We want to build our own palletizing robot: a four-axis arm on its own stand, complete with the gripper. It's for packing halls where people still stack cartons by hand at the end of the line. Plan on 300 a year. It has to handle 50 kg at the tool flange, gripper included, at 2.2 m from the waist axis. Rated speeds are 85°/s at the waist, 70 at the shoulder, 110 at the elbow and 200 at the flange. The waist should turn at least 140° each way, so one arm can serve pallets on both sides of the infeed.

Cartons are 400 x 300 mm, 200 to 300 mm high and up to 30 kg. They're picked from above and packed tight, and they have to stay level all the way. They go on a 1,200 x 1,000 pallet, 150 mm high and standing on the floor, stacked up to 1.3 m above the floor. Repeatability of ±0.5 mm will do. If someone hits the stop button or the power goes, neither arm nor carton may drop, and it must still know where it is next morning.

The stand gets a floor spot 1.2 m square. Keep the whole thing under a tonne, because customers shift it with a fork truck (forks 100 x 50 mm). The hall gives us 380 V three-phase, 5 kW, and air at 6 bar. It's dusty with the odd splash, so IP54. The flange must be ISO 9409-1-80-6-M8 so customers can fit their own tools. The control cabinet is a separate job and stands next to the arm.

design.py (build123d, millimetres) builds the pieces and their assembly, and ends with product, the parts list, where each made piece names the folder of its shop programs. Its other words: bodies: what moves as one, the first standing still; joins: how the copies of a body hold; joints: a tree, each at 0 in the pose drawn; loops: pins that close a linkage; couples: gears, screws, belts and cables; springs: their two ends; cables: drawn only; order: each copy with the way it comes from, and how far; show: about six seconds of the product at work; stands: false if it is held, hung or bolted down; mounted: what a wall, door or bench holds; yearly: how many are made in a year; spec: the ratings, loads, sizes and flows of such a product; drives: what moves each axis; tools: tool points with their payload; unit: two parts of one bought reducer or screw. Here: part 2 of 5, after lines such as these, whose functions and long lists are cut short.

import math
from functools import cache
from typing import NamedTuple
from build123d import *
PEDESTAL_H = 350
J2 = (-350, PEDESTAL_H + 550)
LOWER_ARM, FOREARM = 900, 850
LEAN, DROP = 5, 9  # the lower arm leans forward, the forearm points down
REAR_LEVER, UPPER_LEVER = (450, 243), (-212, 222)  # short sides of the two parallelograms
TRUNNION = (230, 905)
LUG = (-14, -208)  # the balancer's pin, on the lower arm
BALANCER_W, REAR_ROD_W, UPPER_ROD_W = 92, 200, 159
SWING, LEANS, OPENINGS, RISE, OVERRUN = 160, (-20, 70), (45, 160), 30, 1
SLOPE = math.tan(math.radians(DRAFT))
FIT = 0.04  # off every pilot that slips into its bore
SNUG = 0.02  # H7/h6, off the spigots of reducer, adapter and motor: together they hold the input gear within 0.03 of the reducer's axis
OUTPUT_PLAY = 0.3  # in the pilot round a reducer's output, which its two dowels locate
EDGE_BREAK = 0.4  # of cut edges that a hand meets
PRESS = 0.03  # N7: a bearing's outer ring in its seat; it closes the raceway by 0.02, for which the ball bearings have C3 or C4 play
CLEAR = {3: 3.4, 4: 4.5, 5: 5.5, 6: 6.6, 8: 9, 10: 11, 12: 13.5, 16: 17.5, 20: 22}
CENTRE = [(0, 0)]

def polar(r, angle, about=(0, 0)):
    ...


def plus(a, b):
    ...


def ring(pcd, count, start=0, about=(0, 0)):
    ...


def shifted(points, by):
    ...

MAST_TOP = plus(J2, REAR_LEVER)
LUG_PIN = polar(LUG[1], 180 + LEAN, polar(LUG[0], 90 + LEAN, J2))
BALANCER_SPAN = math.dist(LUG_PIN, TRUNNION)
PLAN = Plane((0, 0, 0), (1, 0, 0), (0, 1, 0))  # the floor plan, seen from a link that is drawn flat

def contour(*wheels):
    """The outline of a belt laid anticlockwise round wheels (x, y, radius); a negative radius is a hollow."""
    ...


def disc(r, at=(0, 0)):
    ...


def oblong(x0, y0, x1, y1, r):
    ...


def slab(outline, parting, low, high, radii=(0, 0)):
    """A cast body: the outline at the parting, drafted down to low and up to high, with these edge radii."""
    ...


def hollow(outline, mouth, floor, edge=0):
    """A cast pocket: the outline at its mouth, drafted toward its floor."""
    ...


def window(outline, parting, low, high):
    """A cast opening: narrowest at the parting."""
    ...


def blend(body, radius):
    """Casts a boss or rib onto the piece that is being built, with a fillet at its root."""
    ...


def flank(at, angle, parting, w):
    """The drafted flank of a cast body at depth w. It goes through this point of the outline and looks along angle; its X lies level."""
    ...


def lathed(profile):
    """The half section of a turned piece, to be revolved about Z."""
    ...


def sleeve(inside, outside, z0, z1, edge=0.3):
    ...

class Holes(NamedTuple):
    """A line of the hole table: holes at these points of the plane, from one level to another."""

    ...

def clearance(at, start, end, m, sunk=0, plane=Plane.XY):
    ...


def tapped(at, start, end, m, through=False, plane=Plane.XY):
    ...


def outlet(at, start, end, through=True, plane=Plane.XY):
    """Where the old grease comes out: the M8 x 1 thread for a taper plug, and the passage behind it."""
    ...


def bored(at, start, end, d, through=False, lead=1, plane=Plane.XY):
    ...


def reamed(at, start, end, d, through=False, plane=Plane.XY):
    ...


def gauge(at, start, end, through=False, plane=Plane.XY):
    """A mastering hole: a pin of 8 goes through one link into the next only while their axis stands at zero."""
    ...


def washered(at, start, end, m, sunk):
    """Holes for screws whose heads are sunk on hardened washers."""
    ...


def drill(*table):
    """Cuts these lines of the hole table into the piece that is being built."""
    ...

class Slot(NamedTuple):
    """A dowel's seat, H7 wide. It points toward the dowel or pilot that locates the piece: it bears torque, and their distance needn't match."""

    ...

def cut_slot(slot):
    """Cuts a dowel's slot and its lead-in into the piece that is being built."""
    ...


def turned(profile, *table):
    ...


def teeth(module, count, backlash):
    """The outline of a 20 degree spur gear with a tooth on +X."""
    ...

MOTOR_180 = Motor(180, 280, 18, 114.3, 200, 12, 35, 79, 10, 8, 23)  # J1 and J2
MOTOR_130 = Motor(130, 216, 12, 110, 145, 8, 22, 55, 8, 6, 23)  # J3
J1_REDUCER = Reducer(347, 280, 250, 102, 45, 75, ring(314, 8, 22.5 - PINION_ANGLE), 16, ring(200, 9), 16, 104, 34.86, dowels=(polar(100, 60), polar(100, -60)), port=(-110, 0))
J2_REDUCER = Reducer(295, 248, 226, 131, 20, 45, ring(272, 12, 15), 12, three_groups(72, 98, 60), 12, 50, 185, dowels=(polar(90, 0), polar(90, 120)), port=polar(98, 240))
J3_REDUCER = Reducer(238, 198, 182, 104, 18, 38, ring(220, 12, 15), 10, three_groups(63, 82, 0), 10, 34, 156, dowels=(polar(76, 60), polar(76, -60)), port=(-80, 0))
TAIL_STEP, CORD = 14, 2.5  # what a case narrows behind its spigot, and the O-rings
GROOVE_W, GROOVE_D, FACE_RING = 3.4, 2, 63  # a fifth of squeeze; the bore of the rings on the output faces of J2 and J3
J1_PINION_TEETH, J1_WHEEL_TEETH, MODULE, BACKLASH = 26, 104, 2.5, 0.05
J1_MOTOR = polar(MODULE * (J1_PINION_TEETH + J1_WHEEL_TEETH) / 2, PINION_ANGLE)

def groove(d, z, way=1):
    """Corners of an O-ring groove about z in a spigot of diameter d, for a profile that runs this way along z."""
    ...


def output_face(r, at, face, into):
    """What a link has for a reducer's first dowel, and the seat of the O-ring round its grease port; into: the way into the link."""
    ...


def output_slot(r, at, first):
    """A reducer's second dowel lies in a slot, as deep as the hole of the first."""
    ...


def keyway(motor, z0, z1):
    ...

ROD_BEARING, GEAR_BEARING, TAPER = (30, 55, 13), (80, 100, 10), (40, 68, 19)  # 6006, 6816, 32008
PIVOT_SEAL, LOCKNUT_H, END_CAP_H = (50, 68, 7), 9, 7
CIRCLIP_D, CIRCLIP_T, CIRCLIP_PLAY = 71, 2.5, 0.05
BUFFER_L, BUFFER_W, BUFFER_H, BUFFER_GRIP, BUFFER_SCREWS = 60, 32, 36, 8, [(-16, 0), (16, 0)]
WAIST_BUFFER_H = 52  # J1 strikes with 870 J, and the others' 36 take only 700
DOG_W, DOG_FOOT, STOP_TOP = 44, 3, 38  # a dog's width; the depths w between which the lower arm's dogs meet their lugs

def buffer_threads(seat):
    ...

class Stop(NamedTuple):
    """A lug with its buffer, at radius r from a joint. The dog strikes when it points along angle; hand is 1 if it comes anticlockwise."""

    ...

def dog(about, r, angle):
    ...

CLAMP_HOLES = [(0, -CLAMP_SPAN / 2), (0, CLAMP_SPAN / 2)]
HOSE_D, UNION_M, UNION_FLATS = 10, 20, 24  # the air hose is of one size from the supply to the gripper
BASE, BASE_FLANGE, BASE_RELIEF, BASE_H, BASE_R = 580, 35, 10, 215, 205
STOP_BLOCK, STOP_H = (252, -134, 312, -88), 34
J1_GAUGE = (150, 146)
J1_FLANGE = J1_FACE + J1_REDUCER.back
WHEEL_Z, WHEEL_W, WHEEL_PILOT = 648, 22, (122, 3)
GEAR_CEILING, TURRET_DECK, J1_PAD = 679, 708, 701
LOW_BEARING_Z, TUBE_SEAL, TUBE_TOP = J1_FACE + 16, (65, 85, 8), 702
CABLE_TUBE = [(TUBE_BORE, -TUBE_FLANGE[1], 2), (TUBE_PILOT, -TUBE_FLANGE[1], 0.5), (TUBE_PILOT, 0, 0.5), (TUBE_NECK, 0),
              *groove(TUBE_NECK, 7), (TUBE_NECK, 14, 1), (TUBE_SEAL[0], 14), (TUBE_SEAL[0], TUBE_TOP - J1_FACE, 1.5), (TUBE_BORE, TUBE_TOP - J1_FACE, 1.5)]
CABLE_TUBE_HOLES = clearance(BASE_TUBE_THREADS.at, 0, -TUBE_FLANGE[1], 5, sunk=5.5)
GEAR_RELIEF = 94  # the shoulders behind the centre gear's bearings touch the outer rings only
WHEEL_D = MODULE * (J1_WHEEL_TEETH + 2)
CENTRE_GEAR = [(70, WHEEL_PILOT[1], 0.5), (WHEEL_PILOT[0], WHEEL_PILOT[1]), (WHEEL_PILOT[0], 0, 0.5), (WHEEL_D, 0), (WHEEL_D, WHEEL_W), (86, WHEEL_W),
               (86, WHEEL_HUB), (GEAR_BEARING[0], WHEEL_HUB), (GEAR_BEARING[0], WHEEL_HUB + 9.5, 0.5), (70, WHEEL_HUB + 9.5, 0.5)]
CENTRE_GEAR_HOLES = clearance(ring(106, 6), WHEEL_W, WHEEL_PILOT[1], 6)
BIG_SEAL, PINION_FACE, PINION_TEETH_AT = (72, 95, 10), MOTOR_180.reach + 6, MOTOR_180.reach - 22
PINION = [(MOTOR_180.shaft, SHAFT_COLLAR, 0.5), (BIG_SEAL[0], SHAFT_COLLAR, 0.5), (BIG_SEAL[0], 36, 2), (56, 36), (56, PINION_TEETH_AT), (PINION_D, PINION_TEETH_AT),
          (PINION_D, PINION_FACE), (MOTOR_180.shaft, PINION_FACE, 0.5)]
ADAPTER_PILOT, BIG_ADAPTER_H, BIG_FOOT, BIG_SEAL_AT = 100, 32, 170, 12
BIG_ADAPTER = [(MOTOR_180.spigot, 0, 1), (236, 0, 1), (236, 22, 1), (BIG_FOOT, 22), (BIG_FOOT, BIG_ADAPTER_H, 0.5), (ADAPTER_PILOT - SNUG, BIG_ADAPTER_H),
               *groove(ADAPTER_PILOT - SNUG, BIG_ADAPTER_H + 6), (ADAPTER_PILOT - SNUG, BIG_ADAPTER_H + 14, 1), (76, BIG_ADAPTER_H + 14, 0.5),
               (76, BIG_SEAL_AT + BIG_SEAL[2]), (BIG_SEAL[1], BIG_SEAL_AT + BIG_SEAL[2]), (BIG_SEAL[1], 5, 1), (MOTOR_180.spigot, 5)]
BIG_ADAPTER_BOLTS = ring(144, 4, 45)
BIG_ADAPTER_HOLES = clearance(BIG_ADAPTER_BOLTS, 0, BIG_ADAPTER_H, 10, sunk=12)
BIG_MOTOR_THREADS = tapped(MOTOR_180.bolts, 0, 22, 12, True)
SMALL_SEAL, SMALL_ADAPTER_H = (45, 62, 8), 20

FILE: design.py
SMALL_ADAPTER = [(MOTOR_130.spigot, 0, 1), (190, 0, 1), (190, SMALL_ADAPTER_H, 1), (ADAPTER_PILOT - SNUG, SMALL_ADAPTER_H),
                 *groove(ADAPTER_PILOT - SNUG, SMALL_ADAPTER_H + 6), (ADAPTER_PILOT - SNUG, SMALL_ADAPTER_H + 14, 1), (49, SMALL_ADAPTER_H + 14, 0.5),
                 (49, BIG_SEAL_AT + SMALL_SEAL[2]), (SMALL_SEAL[1], BIG_SEAL_AT + SMALL_SEAL[2]), (SMALL_SEAL[1], 5, 1), (MOTOR_130.spigot, 5)]
SMALL_ADAPTER_BOLTS = [polar(81, flat + off) for flat in (0, 90, 180, 270) for off in (-13, 13)]
SMALL_ADAPTER_HOLES = clearance(SMALL_ADAPTER_BOLTS, 0, SMALL_ADAPTER_H, 8, sunk=9)
SMALL_MOTOR_THREADS = tapped(MOTOR_130.bolts, 0, SMALL_ADAPTER_H, 8, True)


# Every lead is one length, from its connector in the base to its motor or valve: their diameters, and their places in the waist.
LEADS = {"J2 encoder": 6, "J2 power": 11, "J1 encoder": 6, "J1 power": 11, "J3 encoder": 6, "J3 power": 9, "J4 encoder": 6, "J4 power": 7, "tool": 6, "air": HOSE_D}
WAIST_WAYS = dict(zip(LEADS, ring(36, len(LEADS) - 1, 70) + CENTRE))
GROMMET_Z, GROMMET_FLANGE, GROMMET_D, GROMMET_H = 704, (108, 6), 60, 24
GROMMET_SCREWS = [polar(48, angle) for angle in (180, 270, 360)]


def make_grommet():
    """It is screwed to the turret and grips each lead, so that they twist between here and the clip in the base."""
    d, flange = GROMMET_FLANGE
    return turned([(0, 0), (d, 0, 0.5), (d, flange, 1), (GROMMET_D, flange), (GROMMET_D, GROMMET_H, 2), (0, GROMMET_H)], clearance(GROMMET_SCREWS, flange, 0, 5),
                  *(Holes("drill", [WAIST_WAYS[name]], GROMMET_H, 0, lead, True) for name, lead in LEADS.items()))


def make_cable_tube():
    with BuildPart() as part:
        revolve(lathed(CABLE_TUBE), Axis.Z)
        drill(CABLE_TUBE_HOLES)
    return part.part


def make_centre_gear():
    """Wheel and pinion are hobbed from tempered steel and never quenched, so they stay true; their flanks see 590 MPa at peak torque."""
    with BuildPart() as part:
        extrude(teeth(MODULE, J1_WHEEL_TEETH, BACKLASH), WHEEL_W, dir=(0, 0, 1))
        revolve(lathed([(min(p[0], WHEEL_D - 20), *p[1:]) for p in CENTRE_GEAR]), Axis.Z)
        drill(bored(CENTRE, 0, WHEEL_PILOT[1], WHEEL_PILOT[0], lead=0.5), bored(CENTRE, WHEEL_PILOT[1], WHEEL_W, CENTRE_GEAR[0][0], True, 0.5), CENTRE_GEAR_HOLES)
    return part.part


def make_pinion():
    with BuildPart() as part:
        revolve(lathed([*PINION[:5], (MOTOR_180.shaft, PINION_TEETH_AT)]), Axis.Z)
        with BuildSketch(Plane.XY.offset(PINION_TEETH_AT)):
            add(teeth(MODULE, J1_PINION_TEETH, BACKLASH))
        extrude(amount=PINION_FACE - PINION_TEETH_AT, dir=(0, 0, 1))
        drill(bored(CENTRE, PINION_FACE, PINION_TEETH_AT, MOTOR_180.shaft, True, 0.5))
        add(keyway(MOTOR_180, 0, PINION_FACE), mode=Mode.SUBTRACT)
    return part.part


def make_large_adapter():
    with BuildPart() as part:
        revolve(lathed(BIG_ADAPTER), Axis.Z)
        drill(BIG_ADAPTER_HOLES, BIG_MOTOR_THREADS)
    return part.part


def make_small_adapter():
    with BuildPart() as part:
        revolve(lathed(SMALL_ADAPTER), Axis.Z)
        drill(SMALL_ADAPTER_HOLES, SMALL_MOTOR_THREADS)
    return part.part


# ================================================================ rod pivots; z = 0 is the face under the pin's flange
PIN_D, PIN_FLANGE, PIN_GRIP = ROD_BEARING[0], (62, 6), 76
EYE_W, CHEEK, STEP_D, STEP_W, LIP, GAP = 42, 17, 36, 8, 6, 2  # a pin's step reaches through its link to the inner rings
PAIR, FORK_GAP = 2 * ROD_BEARING[2], PIN_GRIP - 2 * CHEEK
LUG_T, LUG_R, TONGUE_T = 46, 43, FORK_GAP - 2 * GAP
PIN_SCREWS, COVER_SCREWS = ring(48, 4, 45), ring(67, 4, 45)
TRUNNION_L, TRUNNION_FACE, TRUNNION_BOSS = 56, 90, 40


def pin_profile(length, d, step=0):
    neck = [(STEP_D - PIN_PLAY, 0), (STEP_D - PIN_PLAY, -step, 0.5), (d, -step)] if step else [(d, 0)]
    return [(0, PIN_FLANGE[1]), (PIN_FLANGE[0], PIN_FLANGE[1], 1.5), (PIN_FLANGE[0], 0, 0.3), *neck, (d, -length, 1.5), (0, -length)]


PIN_PLAY = 0.03
ROD_PIN, FORK_PIN = (pin_profile(PIN_GRIP - 0.3, PIN_D - PIN_PLAY, link + STEP_W) for link in (EYE_W, CHEEK))
TRUNNION_PIN = pin_profile(TRUNNION_L, PIN_D - 2 * PIN_PLAY)
PIN_HOLES = clearance(PIN_SCREWS, PIN_FLANGE[1], 0, 5)
PIN_END_THREAD = tapped(CENTRE, 0.3 - PIN_GRIP, 18.3 - PIN_GRIP, 8)
KEEPER_T = 5
# The bush slides in through a fork's far cheek, over the pin, and clamps the inner rings against the pin's step
FORK_BUSH = [(CLEAR[8], -KEEPER_T), (STEP_D - PIN_PLAY, -KEEPER_T, 0.5), (STEP_D - PIN_PLAY, CHEEK + STEP_W, 0.5), (PIN_D, CHEEK + STEP_W, 0.3), (PIN_D, 0), (CLEAR[8], 0)]
KEEPER = [(CLEAR[8], 0), (44, 0, 0.3), (44, KEEPER_T, 0.3), (CLEAR[8], KEEPER_T)]  # on the pinion it shuts the keyway
COVER_SPIGOT, COVER_T, ROD_SEAT = LUG_T - LIP - PAIR, 5, ROD_BEARING[1] - PRESS
BEARING_COVER = [(0, COVER_T), (78, COVER_T, 1.5), (78, 0, 0.3), (ROD_SEAT - FIT, 0), (ROD_SEAT - FIT, -COVER_SPIGOT, 0.5),
                 (48, -COVER_SPIGOT, 0.3), (48, 1), (0, 1)]
COVER_HOLES = clearance(COVER_SCREWS, COVER_T, 0, 5)


def pin_seat(at, near, far, d=STEP_D):
    """A pin's bore, and the threads for its flange."""
    return [bored([at], near, far, d, True), tapped(shifted(PIN_SCREWS, at), near, near + math.copysign(10, far - near), 5)]


def bearing_seat(at, near, thick):
    """The seat of a pair of rod bearings, open to the far side, and its lip. Without a cover it is the link's floating end."""
    return [bored([at], near - thick, near - LIP, ROD_SEAT), bored([at], near - LIP, near, 48, True, 0)]


def covered_seat(at, near):
    return [*bearing_seat(at, near, LUG_T), tapped(shifted(COVER_SCREWS, at), near - LUG_T, near - LUG_T + 11, 5)]


def make_rod_pin():
    return turned(ROD_PIN, PIN_HOLES, PIN_END_THREAD)


def make_fork_pin():
    return turned(FORK_PIN, PIN_HOLES, PIN_END_THREAD)


def make_trunnion_pin():
    with BuildPart() as part:
        revolve(lathed(TRUNNION_PIN), Axis.Z)
        drill(PIN_HOLES)
    return part.part


def make_fork_bush():
    return turned(FORK_BUSH)


def make_keeper():
    return turned(KEEPER)


def make_bearing_cover():
    with BuildPart() as part:
        revolve(lathed(BEARING_COVER), Axis.Z)
        drill(COVER_HOLES)
    return part.part


# ================================================================ turret
TURRET_PARTING, TURRET_R, SKIRT_Z, BULGE_FLAT = -20, 191, 573, 244
J2_OUTPUT = 40
SHOULDER_FACE, SHOULDER_BACK, SHOULDER_FLOOR, SHOULDER_R = J2_OUTPUT - J2_REDUCER.back, -130, -100, 162
TURRET_WALL, TURRET_RIB, DECK_STEP, DECK_R, DRUM_R = (-32, -8), 28, 662, 160, 140
MAST_FACE, MAST_X, MAST_BOLT_Z = 185, 158, (697, 731)
MAST_BOLTS = [(x, z) for x in (-MAST_X, MAST_X) for z in MAST_BOLT_Z]
MAST_DOWELS, SMALL_DOWEL = [(x, sum(MAST_BOLT_Z) / 2) for x in (-MAST_X, MAST_X)], (8, 24)
FAR_TRUNNION = (BALANCER_W - TRUNNION_FACE - TRUNNION_BOSS, BALANCER_W - TRUNNION_FACE)
SHOULDER_DOG, SHOULDER_LUG = (190, 38), (46, 26, 84)  # the dog's radius and angle on the lower arm; a lug's foot, tip and root
J2_STOPS = [Stop(J2, SHOULDER_DOG[0], 90 + lean + hand * OVERRUN + SHOULDER_DOG[1], hand) for lean, hand in zip(LEANS, (-1, 1))]
J2_GAUGE = polar(178, SHOULDER_DOG[1])  # on the lower arm
J2_GAUGE_AT = polar(math.hypot(*J2_GAUGE), 90 + LEAN + SHOULDER_DOG[1], J2)
EAR_SIDES = (-40, -5)
# The seats of J1's buffers in the floor plan, on a tooth under the turret; their Y looks at the base's block.
J1_STOPS = [Rot(0, 0, hand * (SWING + OVERRUN)) * Pos(sum(STOP_BLOCK[::2]) / 2, y + hand * WAIST_BUFFER_H) * Rot(0, 0, 90 + 90 * hand) for y, hand in zip(STOP_BLOCK[1::2], (-1, 1))]
TOOTH_Z, BEAM_T = (PEDESTAL_H + BASE_H + 3, PEDESTAL_H + BASE_H + STOP_H + 9), 46
COLUMN_X = -100
# The strut in front of the far side's pocket carries the shoulder when J1 brakes: its toe, and the fillets at its heel and its head
STRUT_TOE, STRUT_HEEL, STRUT_HEAD = (-296, 664, 30), (-236, 695, 40), (-296, 750, 10)
TAIL_CLAMP, TAIL_W = (225, 722), -40
TAIL_HOLE = Holes("drill", [(253, 766)], *TURRET_WALL[::-1], 20, True)
SHOULDER_SPOT_FACE = bored([J2], SHOULDER_FACE + 3, SHOULDER_FACE, J2_REDUCER.flange + 5, lead=0)
SHOULDER_SEAT = bored([J2], SHOULDER_FACE, SHOULDER_FACE - J2_REDUCER.spigot_h - 2, J2_REDUCER.spigot)
SHOULDER_THREADS = tapped(shifted(J2_REDUCER.case_bolts, J2), SHOULDER_FACE, SHOULDER_FACE - 24, 12)
SHOULDER_PILOT = bored([J2], SHOULDER_BACK, SHOULDER_FLOOR, ADAPTER_PILOT, True)
SHOULDER_ADAPTER_THREADS = tapped(shifted(BIG_ADAPTER_BOLTS, J2), SHOULDER_BACK, SHOULDER_BACK + 18, 10)
TURRET_MAST_THREADS = tapped(MAST_BOLTS, MAST_FACE, MAST_FACE - 25, 12)
TURRET_MAST_DOWELS = reamed(MAST_DOWELS, MAST_FACE, MAST_FACE - 13, SMALL_DOWEL[0])
TURRET_TRUNNION = pin_seat(TRUNNION, *FAR_TRUNNION, PIN_D)
BUSH_WINDOW = 42  # the fork bush of the balancer's pin comes in through it
TURRET_TOOLING = clearance([(-400, 732), (-213, 712), (-146, 830), (-70, 900), (120, 880), (264, 700)], TURRET_WALL[1], TURRET_WALL[0] - 4, 8)  # to hold it on the mill
TURRET_BUFFER_THREADS = [*(buffer_threads(Plane(PLAN.location * seat * Pos(0, 0, TOOTH_Z[0] + 3 + BUFFER_W / 2) * Rot(-90, 0, 0))) for seat in J1_STOPS),
                         *(stop.threads(TURRET_PARTING) for stop in J2_STOPS)]
GAUGE_EAR_Z = (TOOTH_Z[0], TOOTH_Z[0] + 30)
TURRET_GAUGES = [gauge(J1_GAUGE, *(z + way * (J1_GAUGE[1] + TURRET_PARTING) * SLOPE for z, way in zip(GAUGE_EAR_Z, (1, -1))), True, PLAN), gauge(J2_GAUGE_AT, *EAR_SIDES, True)]
TURRET_CLIP_THREAD = tapped(CENTRE, 0, -12, 6, plane=flank((COLUMN_X, 760), 0, TURRET_PARTING, -75))
TAIL_THREADS = tapped(shifted(CLAMP_HOLES, TAIL_CLAMP), TAIL_W, TAIL_W + 11, 5)
SKIRT_FACE = bored(CENTRE, SKIRT_Z - 5.5, SKIRT_Z, 2 * (TURRET_R - TURRET_PARTING + 2), lead=0, plane=PLAN)
SKIRT_BORE = bored(CENTRE, SKIRT_Z, J1_FLANGE, J1_REDUCER.flange + 7, lead=0, plane=PLAN)
GEAR_ROOM = bored(CENTRE, J1_FLANGE, GEAR_CEILING, J1_REDUCER.spigot, plane=PLAN)
WAIST_THREADS = tapped([(x, -y) for x, y in J1_REDUCER.case_bolts], J1_FLANGE, J1_FLANGE + 28, 16, plane=PLAN)
WAIST_BEARING_SEAT = bored(CENTRE, GEAR_CEILING, GEAR_CEILING + GEAR_BEARING[2], GEAR_BEARING[1] - PRESS, lead=0.5, plane=PLAN)
WAIST_RELIEF = bored(CENTRE, WAIST_BEARING_SEAT.end, WAIST_BEARING_SEAT.end + 2, GEAR_RELIEF, lead=0, plane=PLAN)
WAIST_SEAL_SEAT = bored(CENTRE, WAIST_RELIEF.end, WAIST_RELIEF.end + TUBE_SEAL[2] + 1, TUBE_SEAL[1], lead=0.5, plane=PLAN)
WAIST_OUTLET = bored(CENTRE, WAIST_SEAL_SEAT.end, TURRET_DECK + 1, 70, True, 0, PLAN)
GROMMET_SEAT = bored(CENTRE, TURRET_DECK + 1, GROMMET_Z, GROMMET_FLANGE[0] + 2, lead=0, plane=PLAN)
GROMMET_THREADS = tapped(GROMMET_SCREWS, GROMMET_Z, GROMMET_Z - 8, 5, plane=PLAN)
J1_SPOT_FACE = bored([J1_MOTOR], TURRET_DECK, J1_PAD, BIG_FOOT + 2, lead=0, plane=PLAN)
J1_PILOT = bored([J1_MOTOR], J1_PAD, J1_PAD - 16, ADAPTER_PILOT, plane=PLAN)
PINION_ROOM = bored([J1_MOTOR], J1_PILOT.end, 630, 80, lead=0, plane=PLAN)
J1_ADAPTER_THREADS = tapped(shifted(BIG_ADAPTER_BOLTS, J1_MOTOR), J1_PAD, J1_PAD - 13, 10, plane=PLAN)
DECK_AT_PORTS, SHOULDER_TOP = TURRET_DECK - 125 * SLOPE, J2[1] + DRUM_R - 42 * SLOPE
TURRET_NIPPLES = [tapped([(-60, -105)], DECK_AT_PORTS + 0.2, GEAR_CEILING, 6, True, PLAN), tapped([(J2[0], 62)], SHOULDER_TOP + 0.2, J2[1] + 118, 6, True, PLAN)]
TURRET_VENT = outlet([(60, -105)], DECK_AT_PORTS + 0.2, GEAR_CEILING, plane=PLAN)  # it lets the air out at J1's first filling


def waist_beam():
    """The beam that carries J1's tooth, as its pattern has it: the notch beside the tooth is still full."""
    def seat(x, y):
        return tuple((J1_STOPS[1] * Pos(x, y)).position)[:2]

    low, top = TOOTH_Z[0], TOOTH_Z[1] + BEAM_T
    plan = contour((-380, 14, 0), (-130, -28, 0), (-130, 150, 0), (*seat(52, 20), -20), (*seat(-44, -20), 20), (-380, 112, 0))
    side = contour((-358, low + 6, 6), (-140, low + 6, 6), (-140, top - 6, 6), (-296, top - 10, 10), (-354, top - 26, 10))
    with BuildPart() as part:
        extrude(PLAN.offset(low - 5) * plan, 110)
        add(slab(side, TURRET_PARTING, -160, 40), mode=Mode.INTERSECT)
    return part.part


def tooth_notch(reach=1):
    """The room for J1's first buffer, and for the base's block; it stands out below by reach."""
    def seat(x, y):
        return tuple((J1_STOPS[0] * Pos(x, y)).position)[:2]

    plan = contour((*seat(50, 0), 0), (-380, -40, 0), (-196, -40, 0), (-216, 50, 20), (*seat(-36, 12), 12))
    return Solid.extrude(PLAN.offset(TOOTH_Z[0] - reach) * plan, (0, TOOTH_Z[1] - TOOTH_Z[0] + reach, 0))


def turret_deck(stock):
    """The round gear case, with its bulge for the pinion and its skirt round the reducer; it lies on a flat on each side."""
    def drum(r):
        return [(0, 0, r), (0, -TURRET_PARTING, r + 0.5)]

    with BuildPart() as part:
        for wheels, low, high in (([*drum(DECK_R), (*J1_MOTOR, 92), drum(DECK_R)[1]], J1_FLANGE - 2, TURRET_DECK), (drum(TURRET_R), SKIRT_FACE.start, DECK_STEP)):
            with BuildPart():
                extrude(PLAN.offset(low - 10) * contour(*wheels), high - low + 20)
                add(slab(oblong(-250, low, 250, high, 5), TURRET_PARTING, -BULGE_FLAT, MAST_FACE + stock), mode=Mode.INTERSECT)
    return part.part


def turret_skin(stock=0):
    """The turret as its pattern has it: the gear room and the shoulder are still full."""
    p, (x, z) = TURRET_PARTING, J2
    wall = contour((x, z, SHOULDER_R - 6), (-522, 796, 28), (-295, 680, 28), (180, 660, 20), (268, 692, 22), (266, 735, 24), (330, 815, -70),
                   (*TRUNNION, 58), (100, 1770, -800))
    column = contour((x + 10, z, DRUM_R - 24), STRUT_TOE, (COLUMN_X - 20, 668, 20), (COLUMN_X - 20, 940, 20))
    rear, front = (stop.lug(*SHOULDER_LUG, grow=3) for stop in J2_STOPS)
    with BuildPart() as part:
        add(slab(wall, p, *TURRET_WALL, (5, 5)))
        add(window(contour((-68, TURRET_DECK - 5, 20), (125, TURRET_DECK - 5, 20), (105, 795, 40), (-38, 785, 50)), p, -60, 20), mode=Mode.SUBTRACT)
        add(slab(column, p, SHOULDER_FLOOR + 4, p, (6, 0)))
        add(hollow(contour(STRUT_HEEL, (COLUMN_X - 28, 669, 14), (COLUMN_X - 28, 932, 14), (-190, 934, 12), (x, z, -DRUM_R - 6), STRUT_HEAD), SHOULDER_FLOOR, TURRET_WALL[0] - 3, 6), mode=Mode.SUBTRACT)
        add(window(disc(BUSH_WINDOW / 2, LUG_PIN), p, TURRET_WALL[0] - 4, TURRET_WALL[1] + 1), mode=Mode.SUBTRACT)
        add([turret_deck(stock), waist_beam()])
        add(slab(oblong(J1_GAUGE[0] - 16, GAUGE_EAR_Z[0], J1_GAUGE[0] + 16, GAUGE_EAR_Z[1], 5), p, -J1_GAUGE[1] - 16, p, (4, 0)))
        add(slab(disc(SHOULDER_R, J2), p, TURRET_WALL[0] - 10, SHOULDER_SPOT_FACE.start, (8, 3)))
        add(slab(disc(DRUM_R, J2), p, SHOULDER_FLOOR - 14, p, (26, 0)))
        blend(slab(disc(BIG_FOOT / 2 + 4, J2), SHOULDER_FLOOR - 10, SHOULDER_BACK - stock, SHOULDER_FLOOR - 10), 8)
        for rib_x, top in ((-250, 745), (-176, 990)):
            add(slab(oblong(rib_x - 8, 640, rib_x + 8, top, 7), p, p, TURRET_RIB, (0, 4)))
        for side in (-MAST_X, MAST_X):
            add(slab(oblong(side - 20, DECK_STEP - 12, side + 20, 750, 10), p, p - 8, MAST_FACE + stock))
        blend(slab(disc(40, TRUNNION), p, FAR_TRUNNION[0] - stock, FAR_TRUNNION[1] + stock), 4)
        add([slab(contour(*stop.lug(*SHOULDER_LUG)), p, p, STOP_TOP, (0, 1)) for stop in J2_STOPS])
        add(slab(contour(*rear[:3], (*J2_GAUGE_AT, 18), (x, z, 60)), p, *EAR_SIDES, (4, 0)))
        add(slab(contour(*front[1:], (x, z, 110)), p, *EAR_SIDES, (4, 0)))
        add(slab(contour((-262, 1040, 7), (-104, 990, 7), (-104, 993, 7), (-244, 1052, 7)), p, p, TURRET_RIB - 2, (0, 4)))
        add(slab(oblong(TAIL_CLAMP[0] - 14, TAIL_CLAMP[1] - 42, TAIL_CLAMP[0] + 14, TAIL_CLAMP[1] + 42, 8), p, TAIL_W - stock, p))
    return part.part


def shoulder_core(reach=6):
    """The room for J2's reducer; it stands out by reach."""
    return slab(disc(J2_REDUCER.spigot / 2 - 3.5, J2), TURRET_PARTING, SHOULDER_FLOOR, SHOULDER_FACE + reach, (6, 0))


def make_turret():
    with BuildPart() as part:
        add(turret_skin())
        add([shoulder_core(), tooth_notch()], mode=Mode.SUBTRACT)
        drill(SHOULDER_SPOT_FACE, SHOULDER_SEAT, SHOULDER_THREADS, SHOULDER_PILOT, SHOULDER_ADAPTER_THREADS, TURRET_MAST_THREADS, TURRET_MAST_DOWELS, *TURRET_TRUNNION,
              TURRET_TOOLING, TAIL_THREADS, TAIL_HOLE)
        drill(SKIRT_FACE)
        drill(SKIRT_BORE, GEAR_ROOM, WAIST_THREADS, WAIST_BEARING_SEAT, WAIST_RELIEF, WAIST_SEAL_SEAT, WAIST_OUTLET, GROMMET_SEAT, GROMMET_THREADS)
        drill(J1_SPOT_FACE, J1_PILOT, PINION_ROOM, J1_ADAPTER_THREADS, *TURRET_NIPPLES, *TURRET_VENT, *TURRET_BUFFER_THREADS, *TURRET_GAUGES, TURRET_CLIP_THREAD)
    return part.part


# ================================================================ mast
MAST_PLATE, MAST_PARTING = (MAST_FACE + 3, 215), REAR_ROD_W
NEAR_TRUNNION = (BALANCER_W + TRUNNION_FACE + TRUNNION_BOSS, BALANCER_W + TRUNNION_FACE)
MAST_TONGUE = (REAR_ROD_W - TONGUE_T / 2, REAR_ROD_W + TONGUE_T / 2)
MAST_BEARING_SEAT = bearing_seat(MAST_TOP, MAST_TONGUE[1], TONGUE_T)
MAST_TRUNNION = pin_seat(TRUNNION, *NEAR_TRUNNION, PIN_D)
MAST_BOLT_HOLES = clearance(MAST_BOLTS, MAST_FACE, MAST_PLATE[1], 12)
MAST_DOWEL_HOLE = reamed(MAST_DOWELS[1:], MAST_FACE, MAST_FACE + 13, SMALL_DOWEL[0])
MAST_SLOT = Slot(*MAST_DOWELS, MAST_FACE, MAST_DOWEL_HOLE.end, SMALL_DOWEL[0])
MAST_LOCK_HOLE = Holes("drill", [(162, 878)], MAST_PLATE[1], MAST_PLATE[0], 14, True)
RATING_PLATE, RATING_AT = (70, 34, 1), (98, 715)
FRONT_STRAP_CLAMP, REAR_STRAP_CLAMP = (-122, 648), (272, 698)
MAST_TOOLING = clearance([plus(FRONT_STRAP_CLAMP, CLAMP_HOLES[1]), *shifted([(-23, 0), (23, 0)], RATING_AT)], *MAST_PLATE[::-1], 6)  # to hold it on the mill


def mast_casting(stock=0):
    outline = contour((-166, 733, 15), (-163, 692, 18), (-70, 762, 100), (178, 688, 26), (264, 722, -60), (*TRUNNION, 70), (*MAST_TOP, 34), (-12, 830, -80))
    with BuildPart() as part:
        add(slab(outline, MAST_PARTING, *MAST_PLATE, (4, 5)))
        add(slab(disc(38, MAST_TOP), MAST_PARTING, MAST_TONGUE[0] - stock, MAST_TONGUE[1] + stock))
        blend(slab(disc(57, TRUNNION), MAST_PARTING, MAST_PARTING, NEAR_TRUNNION[0] + stock), 4)
        blend(slab(disc(36, TRUNNION), MAST_PARTING, NEAR_TRUNNION[1] - stock, MAST_PARTING), 4)
        for side in (-MAST_X, MAST_X):
            add(slab(oblong(side - 16, MAST_BOLT_Z[0] - 12, side + 16, MAST_BOLT_Z[1] + 11, 10), MAST_PARTING, MAST_FACE - stock, MAST_PARTING))
    return part.part


def make_mast():
    with BuildPart() as part:
        add(mast_casting())
        drill(*MAST_BEARING_SEAT, *MAST_TRUNNION, MAST_BOLT_HOLES, MAST_DOWEL_HOLE, MAST_LOCK_HOLE, MAST_TOOLING)
        cut_slot(MAST_SLOT)
    return part.part


def make_rating_plate():
    with BuildPart() as part:
        with BuildSketch():
            RectangleRounded(*RATING_PLATE[:2], 3)
        extrude(amount=RATING_PLATE[2])
    return part.part


# ================================================================ lower arm; X runs from the shoulder to the elbow, +Y is its front
ARM_PARTING, ARM_BACK, ARM_FACE, ARM_HEAD_FACE, ARM_WALL = BALANCER_W, 45, 150, 123, 12
FOOT_R, HEAD_R, ELBOW, J3_OUTPUT = 150, 120, (LOWER_ARM, 0), 45
DISH, HEAD_RECESS = (138, 112, 100), (112, 95)  # radius at the face and at the floor, the floor's depth w
ARM_STEPS = (638, 672)
ARM_WINDOWS, ARM_WINDOW = (300, 610), (170, 84)  # on the far side
FORK_FACE = BALANCER_W + PIN_GRIP / 2
LUG_SLOT_FLOOR, LUG_SLOT = LUG[1] + 45, TONGUE_T + 6
ELBOW_DOG, J3_GAUGE = (163, 24), (144, 22)  # radius from the elbow, and angle to the rear of the arm's middle
ARM_DOGS, DOG_BED = [((0, 0), *SHOULDER_DOG), (ELBOW, ELBOW_DOG[0], 180 + ELBOW_DOG[1])], (56, 24)  # the wall's radius and thickness under a dog
ARM_GAUGES = [gauge(at, DOG_FOOT, DOG_FOOT + 16) for at in (J2_GAUGE, polar(J3_GAUGE[0], 180 + J3_GAUGE[1], ELBOW))]
BRACKET_HOLES = [(28, -15), (28, 15)]
ARM_BRACKET_AT, ARM_PAD_W = (352, 50), ARM_FACE + 3
ARM_PADS = [(292, 24, 392, 76), (560, 22, 600, 70)]
ARM_PAD_THREADS = tapped(shifted(BRACKET_HOLES, ARM_BRACKET_AT) + [(302, 35), (302, 65), (580, 34), (580, 58)], ARM_PAD_W, ARM_FACE - ARM_WALL, 6, True)
FOOT_PILOT = bored(CENTRE, J2_OUTPUT - 4, J2_OUTPUT, J2_REDUCER.output + OUTPUT_PLAY, lead=0.5)
ARM_TOOLING = clearance([ARM_PAD_THREADS.at[k] for k in (1, 3, 5)], ARM_BACK, ARM_BACK + ARM_WALL, 6)._replace(lead=EDGE_BREAK)  # to hold it on the mill
FOOT_HOLES = washered(J2_REDUCER.output_bolts, DISH[2], J2_OUTPUT, 12, 13)
HUB_COVER_T, HUB_BORE = 10, 60
FOOT_RING_SEAT, HEAD_RING_SEAT = (bored([at], face, face + GROOVE_D, FACE_RING + 2 * CORD, lead=0) for at, face in (((0, 0), J2_OUTPUT), (ELBOW, J3_OUTPUT)))
FOOT_BORE = bored(CENTRE, DISH[2] + 3, FOOT_RING_SEAT.end, HUB_BORE, True)
FOOT_COVER_THREADS = tapped(ring(84, 4, 45), FOOT_BORE.start, FOOT_BORE.start - 14, 6)
HEAD_PILOT = bored([ELBOW], J3_OUTPUT - 4, J3_OUTPUT, J3_REDUCER.output + OUTPUT_PLAY, lead=0.5)
HEAD_HOLES = washered(shifted(J3_REDUCER.output_bolts, ELBOW), HEAD_RECESS[1], J3_OUTPUT, 10, 14)

FOOT_OUTPUT, HEAD_OUTPUT = output_face(J2_REDUCER, (0, 0), J2_OUTPUT, 1), output_face(J3_REDUCER, ELBOW, J3_OUTPUT, 1)
FOOT_SLOT, HEAD_SLOT = output_slot(J2_REDUCER, (0, 0), FOOT_OUTPUT[0]), output_slot(J3_REDUCER, ELBOW, HEAD_OUTPUT[0])
ARM_DRAINS = [outlet(seat.at, floor, seat.end) for (_, seat), floor in ((FOOT_OUTPUT, DISH[2]), (HEAD_OUTPUT, HEAD_RECESS[1]))]
SHAFT_FLANGE, SHAFT_BOLTS = (100, 14), ring(76, 6, 30)
HEAD_SHAFT_SEAT = bored([ELBOW], HEAD_RECESS[1], HEAD_RECESS[1] - SHAFT_FLANGE[1], SHAFT_FLANGE[0], lead=0.5)
HEAD_SHAFT_THREADS = tapped(shifted(SHAFT_BOLTS, ELBOW), HEAD_SHAFT_SEAT.end, HEAD_SHAFT_SEAT.end - 18, 8)
LUG_RECESS = bored([LUG], ARM_FACE, FORK_FACE, PIN_FLANGE[0] + 4)
LUG_PIN_SEAT = pin_seat(LUG, FORK_FACE, ARM_BACK)
HUB_COVER = [(0, HUB_COVER_T), (104, HUB_COVER_T, 2), (104, 0, 0.3), (HUB_BORE - FIT, 0), *groove(HUB_BORE - FIT, -6, -1), (HUB_BORE - FIT, -12, 1), (0, -12)]
HUB_COVER_HOLES = clearance(FOOT_COVER_THREADS.at, HUB_COVER_T, 0, 6, sunk=6.5)
HUB_BRACKET_AT = (-18, 0)
HUB_COVER_THREADS = tapped(shifted(BRACKET_HOLES, HUB_BRACKET_AT), HUB_COVER_T, HUB_COVER_T - 12, 6)


def arm_steps():
    """What the two steps take off the arm's face toward the elbow."""
    (a, b), middle = ARM_STEPS, (ARM_FACE + ARM_HEAD_FACE) / 2
    edge = contour((a - 40, ARM_FACE + 12, 0), (a - 40, ARM_FACE, 0), (a - 16, ARM_FACE - 18, -18), (a + 14, middle + 10, 10), (b - 16, middle - 18, -18), (b + 14, ARM_HEAD_FACE + 10, 10),
                   (LOWER_ARM + 200, ARM_HEAD_FACE, 0), (LOWER_ARM + 200, ARM_FACE + 12, 0))
    return Solid.extrude(Plane.XZ.offset(-300) * edge, (0, -600, 0))


def lower_arm_skin(stock=0):
    outline = contour((0, 0, FOOT_R), (-152, -207, -90), (*LUG, 46), (148, -232, -112), (520, -1590, -1500), (*ELBOW, HEAD_R), (500, 1592, -1500))
    with BuildPart() as part:
        add(slab(outline, ARM_PARTING, ARM_BACK, ARM_FACE, (10, 0)))
        add(arm_steps(), mode=Mode.SUBTRACT)
        rim = [e for f in part.faces() if f.normal_at().Z > 0.5 and f.center().Z > ARM_PARTING + 20 for e in f.edges()]
        fillet([e for e in rim if sum(e.is_same(other) for other in rim) == 1], 15)
        add(slab(disc(J2_REDUCER.output / 2 + 12), ARM_BACK + 5, FOOT_PILOT.start - stock, ARM_BACK + 5))
        add(slab(disc(J3_REDUCER.output / 2 + 12, ELBOW), ARM_BACK + 5, HEAD_PILOT.start - stock, ARM_BACK + 5))
        add([slab(dog(*place), ARM_PARTING, DOG_FOOT, ARM_PARTING + 6, (1, 4)) for place in ARM_DOGS])
        add([slab(oblong(*pad, 8), ARM_FACE - 5, ARM_FACE - 5, ARM_PAD_W + stock) for pad in ARM_PADS])
        with Locations((0, 0, DISH[2])):
            Cone(DISH[1], DISH[0], ARM_FACE - DISH[2], align=(Align.CENTER, Align.CENTER, Align.MIN), mode=Mode.SUBTRACT)
        add(slab(disc(55), DISH[2], DISH[2], FOOT_BORE.start + stock))
        add(hollow(disc(HEAD_RECESS[0] - 6, ELBOW), ARM_HEAD_FACE + 1, HEAD_RECESS[1], 6), mode=Mode.SUBTRACT)
    return part.part


def arm_windows():
    end, r = (ARM_WINDOW[0] - ARM_WINDOW[1]) / 2, ARM_WINDOW[1] / 2
    return [contour((x - end, 0, r), (x + end, 0, r)) for x in ARM_WINDOWS]


def lower_arm_core(reach=ARM_BACK - 1):
    """The room inside, and the far side's windows out to reach."""
    near = contour((128, -94, 12), (190, -84, 20), (520, -1590, -1500 - ARM_WALL), (590, -58, 20), (590, 60, 20), (500, 1592, -1500 - ARM_WALL), (116, 114, 12), (0, 0, 4 - FOOT_R))
    far = contour((560, -55, 20), (796, -84, 12), (*ELBOW, 2 - HEAD_R), (796, 84, 12), (560, 57, 20))
    with BuildPart() as part:
        add(slab(near, ARM_PARTING, ARM_BACK + ARM_WALL, ARM_FACE - ARM_WALL, (8, 8)))
        add(slab(far, ARM_PARTING, ARM_BACK + ARM_WALL, ARM_HEAD_FACE - ARM_WALL, (8, 8)))
        add([hollow(disc(DOG_BED[0], polar(r, angle, about)), ARM_BACK, ARM_BACK + DOG_BED[1], 4) for about, r, angle in ARM_DOGS], mode=Mode.SUBTRACT)
        add([slab(outline, ARM_PARTING, reach, ARM_PARTING) for outline in arm_windows()])
    return part.part


def lug_core():
    """The slot for the balancer's eye."""
    return slab(oblong(LUG[0] - 130, LUG[1] - 100, LUG[0] + 130, LUG_SLOT_FLOOR, 8), BALANCER_W, BALANCER_W - LUG_SLOT / 2, BALANCER_W + LUG_SLOT / 2, (4, 4))


def make_lower_arm():
    with BuildPart() as part:
        add(lower_arm_skin())
        add([lower_arm_core(), lug_core()], mode=Mode.SUBTRACT)
        drill(FOOT_PILOT, FOOT_RING_SEAT, HEAD_RING_SEAT, FOOT_HOLES, FOOT_BORE, FOOT_COVER_THREADS, HEAD_PILOT, HEAD_HOLES, HEAD_SHAFT_SEAT, HEAD_SHAFT_THREADS,
              LUG_RECESS, *LUG_PIN_SEAT, ARM_PAD_THREADS, ARM_TOOLING)
        drill(*FOOT_OUTPUT, *HEAD_OUTPUT, *ARM_DRAINS[0], *ARM_DRAINS[1], *ARM_GAUGES)
        cut_slot(FOOT_SLOT)
        cut_slot(HEAD_SLOT)
    return part.part


def make_hub_cover():
    with BuildPart() as part:
        revolve(lathed(HUB_COVER), Axis.Z)
        drill(HUB_COVER_HOLES, HUB_COVER_THREADS)
    return part.part


# ================================================================ balancer; z runs back along it from the trunnions, which lie along Y
CAN_D, CAN_REAR_D, CAN_BORE, CAN_FRONT, CAN_STEP, CAN_REAR, CAN_FLAT = 172, 164, 144, -239, 83, 245, 84
CAP_THREAD, CAP_PITCH, CAP_SPIGOT = 146, 2, 16
BALANCER_TUBE = [(CAN_BORE, CAN_FRONT, 0.5), (CAN_D, CAN_FRONT, 1), (CAN_D, CAN_STEP - 6), (CAN_REAR_D, CAN_STEP), (CAN_REAR_D, CAN_REAR, 2),
                 (CAP_THREAD, CAN_REAR, 0.5), (CAP_THREAD, CAN_REAR - CAP_SPIGOT - 4), (CAN_BORE, CAN_REAR - CAP_SPIGOT - 4)]
CAN_THREADS = tapped(ring(158, 8, 22.5), CAN_FRONT, CAN_FRONT + 14, 6)
TRUNNION_BUSH = [(30, 0.0, 0.5), (44, 0), (44, -5.5), (36, -5.5), (36, -17, 0.5), (30, -17)]
CAN_FLATS = [bored(CENTRE, way * (CAN_D / 2 + 1), way * CAN_FLAT, 48, lead=0, plane=Plane.XZ) for way in (1, -1)]
CAN_BUSH_SEATS = [bored(CENTRE, way * CAN_FLAT, way * 66, 36, True, 0.5, Plane.XZ) for way in (1, -1)]
SPRING_D, SPRING_WIRE, SPRING_COILS, SPRING_FREE, SPRING_AT = 136, 16, 13, 504, (CAN_FRONT - 20, 205)
HEAD_T, HEAD_CORNERS, NOSE, NOSE_D, GUIDE, LOCATOR = 50, 210, -318, 124, (30, 36, 30), 100
GUIDE_AT = SPRING_AT[0] - GUIDE[2]
EYE_REST = -294  # unpinned, the eye seats here after 2.6, and the rod stays 1.4 off the cap
BALANCER_HEAD = [(66, NOSE, 1), (NOSE_D, NOSE, 4), (NOSE_D, CAN_FRONT - HEAD_T), (HEAD_CORNERS, CAN_FRONT - HEAD_T, 3), (HEAD_CORNERS, CAN_FRONT, 3), (CAN_BORE - 0.2, CAN_FRONT),
                 (CAN_BORE - 0.2, CAN_FRONT + 4, 0.5), (SPRING_D + 2, CAN_FRONT + 4, 1), (SPRING_D + 2, SPRING_AT[0]), (GUIDE[1], SPRING_AT[0], 0.5), (GUIDE[1], GUIDE_AT),
                 (32, GUIDE_AT), (32, EYE_REST), (66, EYE_REST)]
HEAD_BLOCK = oblong(-CAN_D / 2, -CAN_D / 2, CAN_D / 2, CAN_D / 2, 10)
BALANCER_HEAD_HOLES = clearance(CAN_THREADS.at, CAN_FRONT - HEAD_T, CAN_FRONT, 6)
BALANCER_CAP = [(0, CAN_REAR + 14), (130, CAN_REAR + 14, 3), (130, CAN_REAR + 8), (158, CAN_REAR + 8, 3), (158, CAN_REAR), (CAP_THREAD - 4, CAN_REAR),
                (CAP_THREAD - 4, CAN_REAR - 4), (CAP_THREAD, CAN_REAR - 4), (CAP_THREAD, CAN_REAR - CAP_SPIGOT, 1.5), (130, CAN_REAR - CAP_SPIGOT, 0.5),
                (130, CAN_REAR + 2), (0, CAN_REAR + 2)]
CAP_SPANNER_HOLES = Holes("drill", ring(100, 2), BALANCER_CAP[0][1], BALANCER_CAP[0][1] - 6, 6)
JACK = (12, 12)  # it lies flush and shuts the cap; turned in, it pushes the rod out against the spring until the eye's pin goes in or out free
CAP_JACK_THREAD = tapped(CENTRE, BALANCER_CAP[0][1], BALANCER_CAP[-1][1], JACK[0], True)
EYE_R, EYE_NECK, EYE_NECK_W, ROD_THREAD = 40, 75, 44, 20
ROD_SHOULDERS = (round(EYE_NECK - BALANCER_SPAN, 1), SPRING_AT[1] - 12)
ROD_ENDS = (ROD_SHOULDERS[0] - 26, SPRING_AT[1] + 38)
BALANCER_ROD = [(0, ROD_ENDS[0]), (ROD_THREAD, ROD_ENDS[0], 1.5), (ROD_THREAD, ROD_SHOULDERS[0] - 5), (16, ROD_SHOULDERS[0] - 5), (16, ROD_SHOULDERS[0]),
                (GUIDE[0] - 0.06, ROD_SHOULDERS[0], 1), (GUIDE[0] - 0.06, ROD_SHOULDERS[1], 1), (ROD_THREAD, ROD_SHOULDERS[1]), (ROD_THREAD, ROD_ENDS[1], 1.5), (0, ROD_ENDS[1])]
PISTON_BACK = SPRING_AT[1] + 16
PISTON_D, BAND_ROOT, BAND_AT, BAND_W = CAN_BORE - 1, CAN_BORE - 5, SPRING_AT[1] + 3, 9.7
BAND_GROOVE = [(PISTON_D, BAND_AT), (BAND_ROOT, BAND_AT), (BAND_ROOT, BAND_AT + BAND_W + 0.2), (PISTON_D, BAND_AT + BAND_W + 0.2)]
GUIDE_BAND = sleeve(BAND_ROOT, CAN_BORE - 0.2, BAND_AT + 0.1, BAND_AT + 0.1 + BAND_W)
PISTON = [(20.2, ROD_SHOULDERS[1], 1), (LOCATOR, ROD_SHOULDERS[1], 3), (LOCATOR, SPRING_AT[1]), (PISTON_D, SPRING_AT[1], 1), *BAND_GROOVE, (PISTON_D, PISTON_BACK, 1),
          (20.2, PISTON_BACK, 0.5)]
EYE_OUTLINE = ((0, 0, EYE_R), (62, -EYE_NECK_W / 2 - 25, -25), (EYE_NECK - 2, 2 - EYE_NECK_W / 2, 2), (EYE_NECK - 2, EYE_NECK_W / 2 - 2, 2), (62, EYE_NECK_W / 2 + 25, -25))
EYE_SEAT = bearing_seat((0, 0), TONGUE_T / 2, TONGUE_T)
EYE_THREAD = tapped(CENTRE, EYE_NECK, EYE_NECK - 30, ROD_THREAD, plane=Plane.YZ)


def make_balancer_tube():
    with BuildPart() as part:
        revolve(lathed(BALANCER_TUBE), Axis.Z)
        drill(CAN_THREADS, *CAN_FLATS, *CAN_BUSH_SEATS)
    return part.part


def make_balancer_head():
    with BuildPart() as part:
        revolve(lathed(BALANCER_HEAD), Axis.Z)
        extrude(HEAD_BLOCK, NOSE - 1, mode=Mode.INTERSECT)
        drill(BALANCER_HEAD_HOLES)
    return part.part


def make_balancer_cap():
    return turned(BALANCER_CAP, CAP_SPANNER_HOLES, CAP_JACK_THREAD)


def make_balancer_rod():
    return turned(BALANCER_ROD)


def make_piston():
    return turned(PISTON)


def make_balancer_spring():
    """It is shot-peened."""
    with BuildPart() as part:
        with BuildSketch():
            Circle(SPRING_D / 2)
            Circle(SPRING_D / 2 - SPRING_WIRE, mode=Mode.SUBTRACT)
        extrude(amount=SPRING_AT[1] - SPRING_AT[0])
    return part.part


def make_balancer_eye():
    with BuildPart() as part:
        extrude(contour(*EYE_OUTLINE), TONGUE_T / 2, both=True)
        drill(*EYE_SEAT, EYE_THREAD)
    return part.part


# ================================================================ forearm; the wrist lies at -X
FORE_PARTING, FORE_SIDES, FORE_WALL, TIP = -47, (-95, 0), 10, (-FOREARM, 0)
ELBOW_FACE, ELBOW_BACK, ELBOW_FLOOR, ELBOW_R = J3_OUTPUT - J3_REDUCER.back, -105, -75, 127
TIP_FACES, TIP_R = (-98, 64), 50
FORE_SLOTS = [(-444, -315, 23), (-762, -712, 14)]
SEAL_DEPTH, CAP_DEPTH, PIVOT_CORE = 28, 37, 58  # how deep a main pivot's two bearings lie, and its bore as cast
J3_STOPS, ELBOW_LUG = [Stop((0, 0), ELBOW_DOG[0], 180 + opening + hand * OVERRUN + ELBOW_DOG[1], hand) for opening, hand in zip(OPENINGS, (-1, 1))], (43, 30, 66)
# The elbow plate's dog meets a third lug when the forearm has risen by 32, 14 short of the upper parallelogram's dead centre.
LEVEL_DOG, LEVEL_W = 80, 80  # the angle of the dog's face, and the buffer's depth
LEVEL_STOP, LEVEL_LUG = Stop((0, 0), 156, LEVEL_DOG + RISE + OVERRUN, 1, 0), (31, 44, 64)
LUG_BED = (52, 20)  # the wall's radius and thickness under a lug
GAUGE_EAR = polar(J3_GAUGE[0], 270 + LEAN - DROP + J3_GAUGE[1])
END_CLAMP, END_CLAMP_ANGLE = polar(150, 55), -35
FORE_PAD = (-405, 40, -350, 64)
ELBOW_SEAT = bored(CENTRE, ELBOW_FACE, ELBOW_FACE - J3_REDUCER.spigot_h - 2, J3_REDUCER.spigot)
ELBOW_THREADS = tapped(J3_REDUCER.case_bolts, ELBOW_FACE, ELBOW_FACE - 24, 10)
ELBOW_PILOT = bored(CENTRE, ELBOW_BACK, ELBOW_FLOOR, ADAPTER_PILOT, True)
ELBOW_ADAPTER_THREADS = tapped(SMALL_ADAPTER_BOLTS, ELBOW_BACK, ELBOW_BACK + 17, 8)
FORE_BUFFER_THREADS = [*(stop.threads(FORE_PARTING) for stop in J3_STOPS), LEVEL_STOP.threads(FORE_PARTING, LEVEL_W)]
FORE_GAUGE = gauge(GAUGE_EAR, FORE_PARTING - 4, FORE_SIDES[1], True)
END_CLAMP_THREADS = tapped([polar(y, END_CLAMP_ANGLE + 90, END_CLAMP) for _, y in CLAMP_HOLES], ELBOW_BACK, ELBOW_BACK + 11, 5)
FORE_PAD_THREADS = tapped([(-392, 52), (-363, 52)], FORE_SIDES[1] + 4, FORE_SIDES[1] - FORE_WALL, 6, True)
FORE_CLIP_THREADS = tapped([(-225, 78), (-712, -34)], FORE_SIDES[0], FORE_SIDES[0] + FORE_WALL, 6, True)
FORE_TOOLING = [clearance([(-215, -55), (-215, 45), (-680, -34)], side, side + way * FORE_WALL, 5)  # holes to hold it on the mill
                for side, way in zip(FORE_SIDES, (1, -1))]
ELBOW_TOP = ELBOW_R - 20 * SLOPE
FORE_NIPPLE = tapped([(0, 67)], ELBOW_TOP + 0.2, 88, 6, True, PLAN)


def taper_seats(at, sealed, capped):
    """The seats of two opposed tapered roller bearings, between the face with the lip seal and the one with the cap."""
    way = math.copysign(1, capped - sealed)
    a, b = sealed + way * SEAL_DEPTH, capped - way * CAP_DEPTH
    return [bored([at], sealed, a, TAPER[1] - PRESS), bored([at], capped, b, TAPER[1] - PRESS)]


def pivot_bore(seats):
    """Both seats are one bore, cut in one pass."""
    return seats[0]._replace(end=seats[1].start, through=True)


def circlip_grooves(seats):
    """From and to: the groove behind each bearing. Bearings that lie back to back share one."""
    shared = abs(seats[0].end - seats[1].end) == CIRCLIP_T
    return [sorted((seat.end - way * CIRCLIP_PLAY, seat.end + way * CIRCLIP_T)) for seat in seats[shared:] for way in [math.copysign(1, seat.end - seat.start)]]


def bore_pivot(seats):
    """Cuts a main pivot's bore, lead-ins and grooves into the piece that is being built."""
    drill(pivot_bore(seats))
    drill(seats[1])
    for low, high in circlip_grooves(seats):
        add(Solid.make_cylinder(CIRCLIP_D / 2, high - low, Plane((*seats[0].at[0], low))), mode=Mode.SUBTRACT)


TIP_SEATS = taper_seats(TIP, TIP_FACES[1], TIP_FACES[0])


def forearm_skin(stock=0):
    p = FORE_PARTING
    outline = contour((0, 0, ELBOW_R - 4), (-100, 0, 122), (-690, 1064, -1000), (*TIP, 63), (-690, -1064, -1000), (-100, 0, 122))
    with BuildPart() as part:
        add(slab(outline, p, *FORE_SIDES, (12, 12)))
        add(slab(disc(ELBOW_R), p, ELBOW_BACK - stock, ELBOW_FACE + stock))
        add(slab(disc(TIP_R - 2, TIP), p, TIP_FACES[0] - stock, p))
        blend(slab(disc(TIP_R - 3, TIP), -10, -10, TIP_FACES[1] + stock), 3)
        for stop, sizes, top in (*((stop, ELBOW_LUG, STOP_TOP) for stop in J3_STOPS), (LEVEL_STOP, LEVEL_LUG, LEVEL_W + BUFFER_W / 2 + 1)):
            add(slab(contour(*stop.lug(*sizes)), p, p, top, (0, 1)))
            add(slab(contour(*stop.lug(*sizes, grow=2)[::stop.hand][1:][::stop.hand], (0, 0, 60)), p, p - 6, FORE_SIDES[1] - 2, (4, 0)))
        add(slab(contour((*GAUGE_EAR, 13), (0, 0, 60)), p, FORE_GAUGE.start, FORE_GAUGE.end, (3, 2)))
        add(slab(contour((*polar(100, 55), 22), (*END_CLAMP_THREADS.at[1], 14)), p, ELBOW_BACK - stock, p + 6, (0, 4)))
        add(slab(oblong(*FORE_PAD, 8), -5, -5, FORE_PAD_THREADS.start + stock))
    return part.part


def forearm_core(reach=1):
    """The room inside, and the slots in both sides, which stand out by reach."""
    room = contour((-105, -95, 12), (0, 0, 3 - ELBOW_R), (-105, 95, 12), (-690, 1064, -1000 - FORE_WALL), (-772, 38, 14), (-772, -38, 14), (-690, -1064, -1000 - FORE_WALL))
    with BuildPart() as part:
        add(slab(room, FORE_PARTING, FORE_SIDES[0] + FORE_WALL, FORE_SIDES[1] - FORE_WALL, (8, 8)))
        add([hollow(disc(LUG_BED[0], stop.at(-10, 30)), FORE_SIDES[1], FORE_SIDES[1] - LUG_BED[1], 4) for stop in (J3_STOPS[0], LEVEL_STOP)], mode=Mode.SUBTRACT)
        for x0, x1, r in FORE_SLOTS:
            add(slab(contour((x0, 4, r + 1), (x1, 4, r + 1)), FORE_PARTING, FORE_SIDES[0] - reach, FORE_SIDES[1] + reach))
    return part.part


def elbow_core(reach=1):
    """The room for J3's reducer; it stands out by reach."""
    return slab(disc(J3_REDUCER.spigot / 2 - 3), FORE_PARTING, ELBOW_FLOOR, ELBOW_FACE + reach, (8, 0))


def tip_core(reach=1):
    return slab(disc(PIVOT_CORE / 2, TIP), FORE_PARTING, TIP_FACES[0] - reach, TIP_FACES[1] + reach)


def make_forearm():
    with BuildPart() as part:
        add(forearm_skin())
        add([forearm_core(), elbow_core(), tip_core()], mode=Mode.SUBTRACT)
        drill(ELBOW_SEAT, ELBOW_THREADS, ELBOW_PILOT, ELBOW_ADAPTER_THREADS, *FORE_BUFFER_THREADS, END_CLAMP_THREADS, FORE_PAD_THREADS,
              FORE_CLIP_THREADS, *FORE_TOOLING, FORE_NIPPLE, FORE_GAUGE)
        bore_pivot(TIP_SEATS)
    return part.part


# ================================================================ elbow plate, and the shafts of the two main pivots
PLATE_PARTING, PLATE_SIDES = 134, (130, 168)
PLATE_HUB = PLATE_SIDES[1] - CAP_DEPTH - CIRCLIP_T - SEAL_DEPTH
REAR_LUG_FACE, FRONT_LUG_FACE = REAR_ROD_W - EYE_W / 2 - GAP, UPPER_ROD_W - EYE_W / 2 - GAP
PLATE_SEATS = taper_seats((0, 0), PLATE_HUB, PLATE_SIDES[1])
PLATE_REAR_SEAT, PLATE_FRONT_SEAT = covered_seat(REAR_LEVER, REAR_LUG_FACE), covered_seat(UPPER_LEVER, FRONT_LUG_FACE)
PLATE_COVER_SEAT = bored([REAR_LEVER], PLATE_SIDES[0] - 2, REAR_LUG_FACE - LUG_T, 80, lead=0)
ELBOW_BRACKET_AT = (-44, 66)
PLATE_BRACKET_THREADS = tapped([(ELBOW_BRACKET_AT[0] + y, ELBOW_BRACKET_AT[1] - x) for x, y in BRACKET_HOLES], PLATE_SIDES[1], PLATE_SIDES[1] - 14, 6)
PLATE_TOOLING = clearance([(-60, 110), (140, 60), (330, 180)], *PLATE_SIDES[::-1], 6)  # holes to hold it on the mill
LOCK_THREAD, LOCK_PITCH = 40, 1.5


def pivot_shaft(flange, way, seats):
    """A main pivot's shaft: its flange's two faces, the way it points, and the seats that it carries."""
    shoulder, nut = seats[0].end - way * TAPER[2], seats[1].end + way * TAPER[2]
    end, relief = nut + way * (LOCKNUT_H + 1), nut - way
    return [(0, flange[0]), (SHAFT_FLANGE[0] - FIT, flange[0], 1), (SHAFT_FLANGE[0] - FIT, flange[1], 0.5), (PIVOT_SEAL[0] - FIT, flange[1]),
            (PIVOT_SEAL[0] - FIT, shoulder, 1), (TAPER[0], shoulder), (TAPER[0], relief - 3 * way), (37.5, relief - 3 * way), (37.5, relief),
            (LOCK_THREAD, relief), (LOCK_THREAD, end, 1), (0, end)]


ELBOW_SHAFT = pivot_shaft((HEAD_SHAFT_SEAT.end, HEAD_SHAFT_SEAT.start), 1, PLATE_SEATS)
ELBOW_SHAFT_HOLES = clearance(SHAFT_BOLTS, HEAD_SHAFT_SEAT.start, HEAD_SHAFT_SEAT.end, 8, sunk=8.5)
WRIST_BOSS = 105
WRIST_SHAFT = pivot_shaft((WRIST_BOSS + SHAFT_FLANGE[1], WRIST_BOSS), -1, TIP_SEATS)
WRIST_SHAFT_HOLES = clearance(SHAFT_BOLTS, WRIST_BOSS + SHAFT_FLANGE[1], WRIST_BOSS, 8, sunk=6)
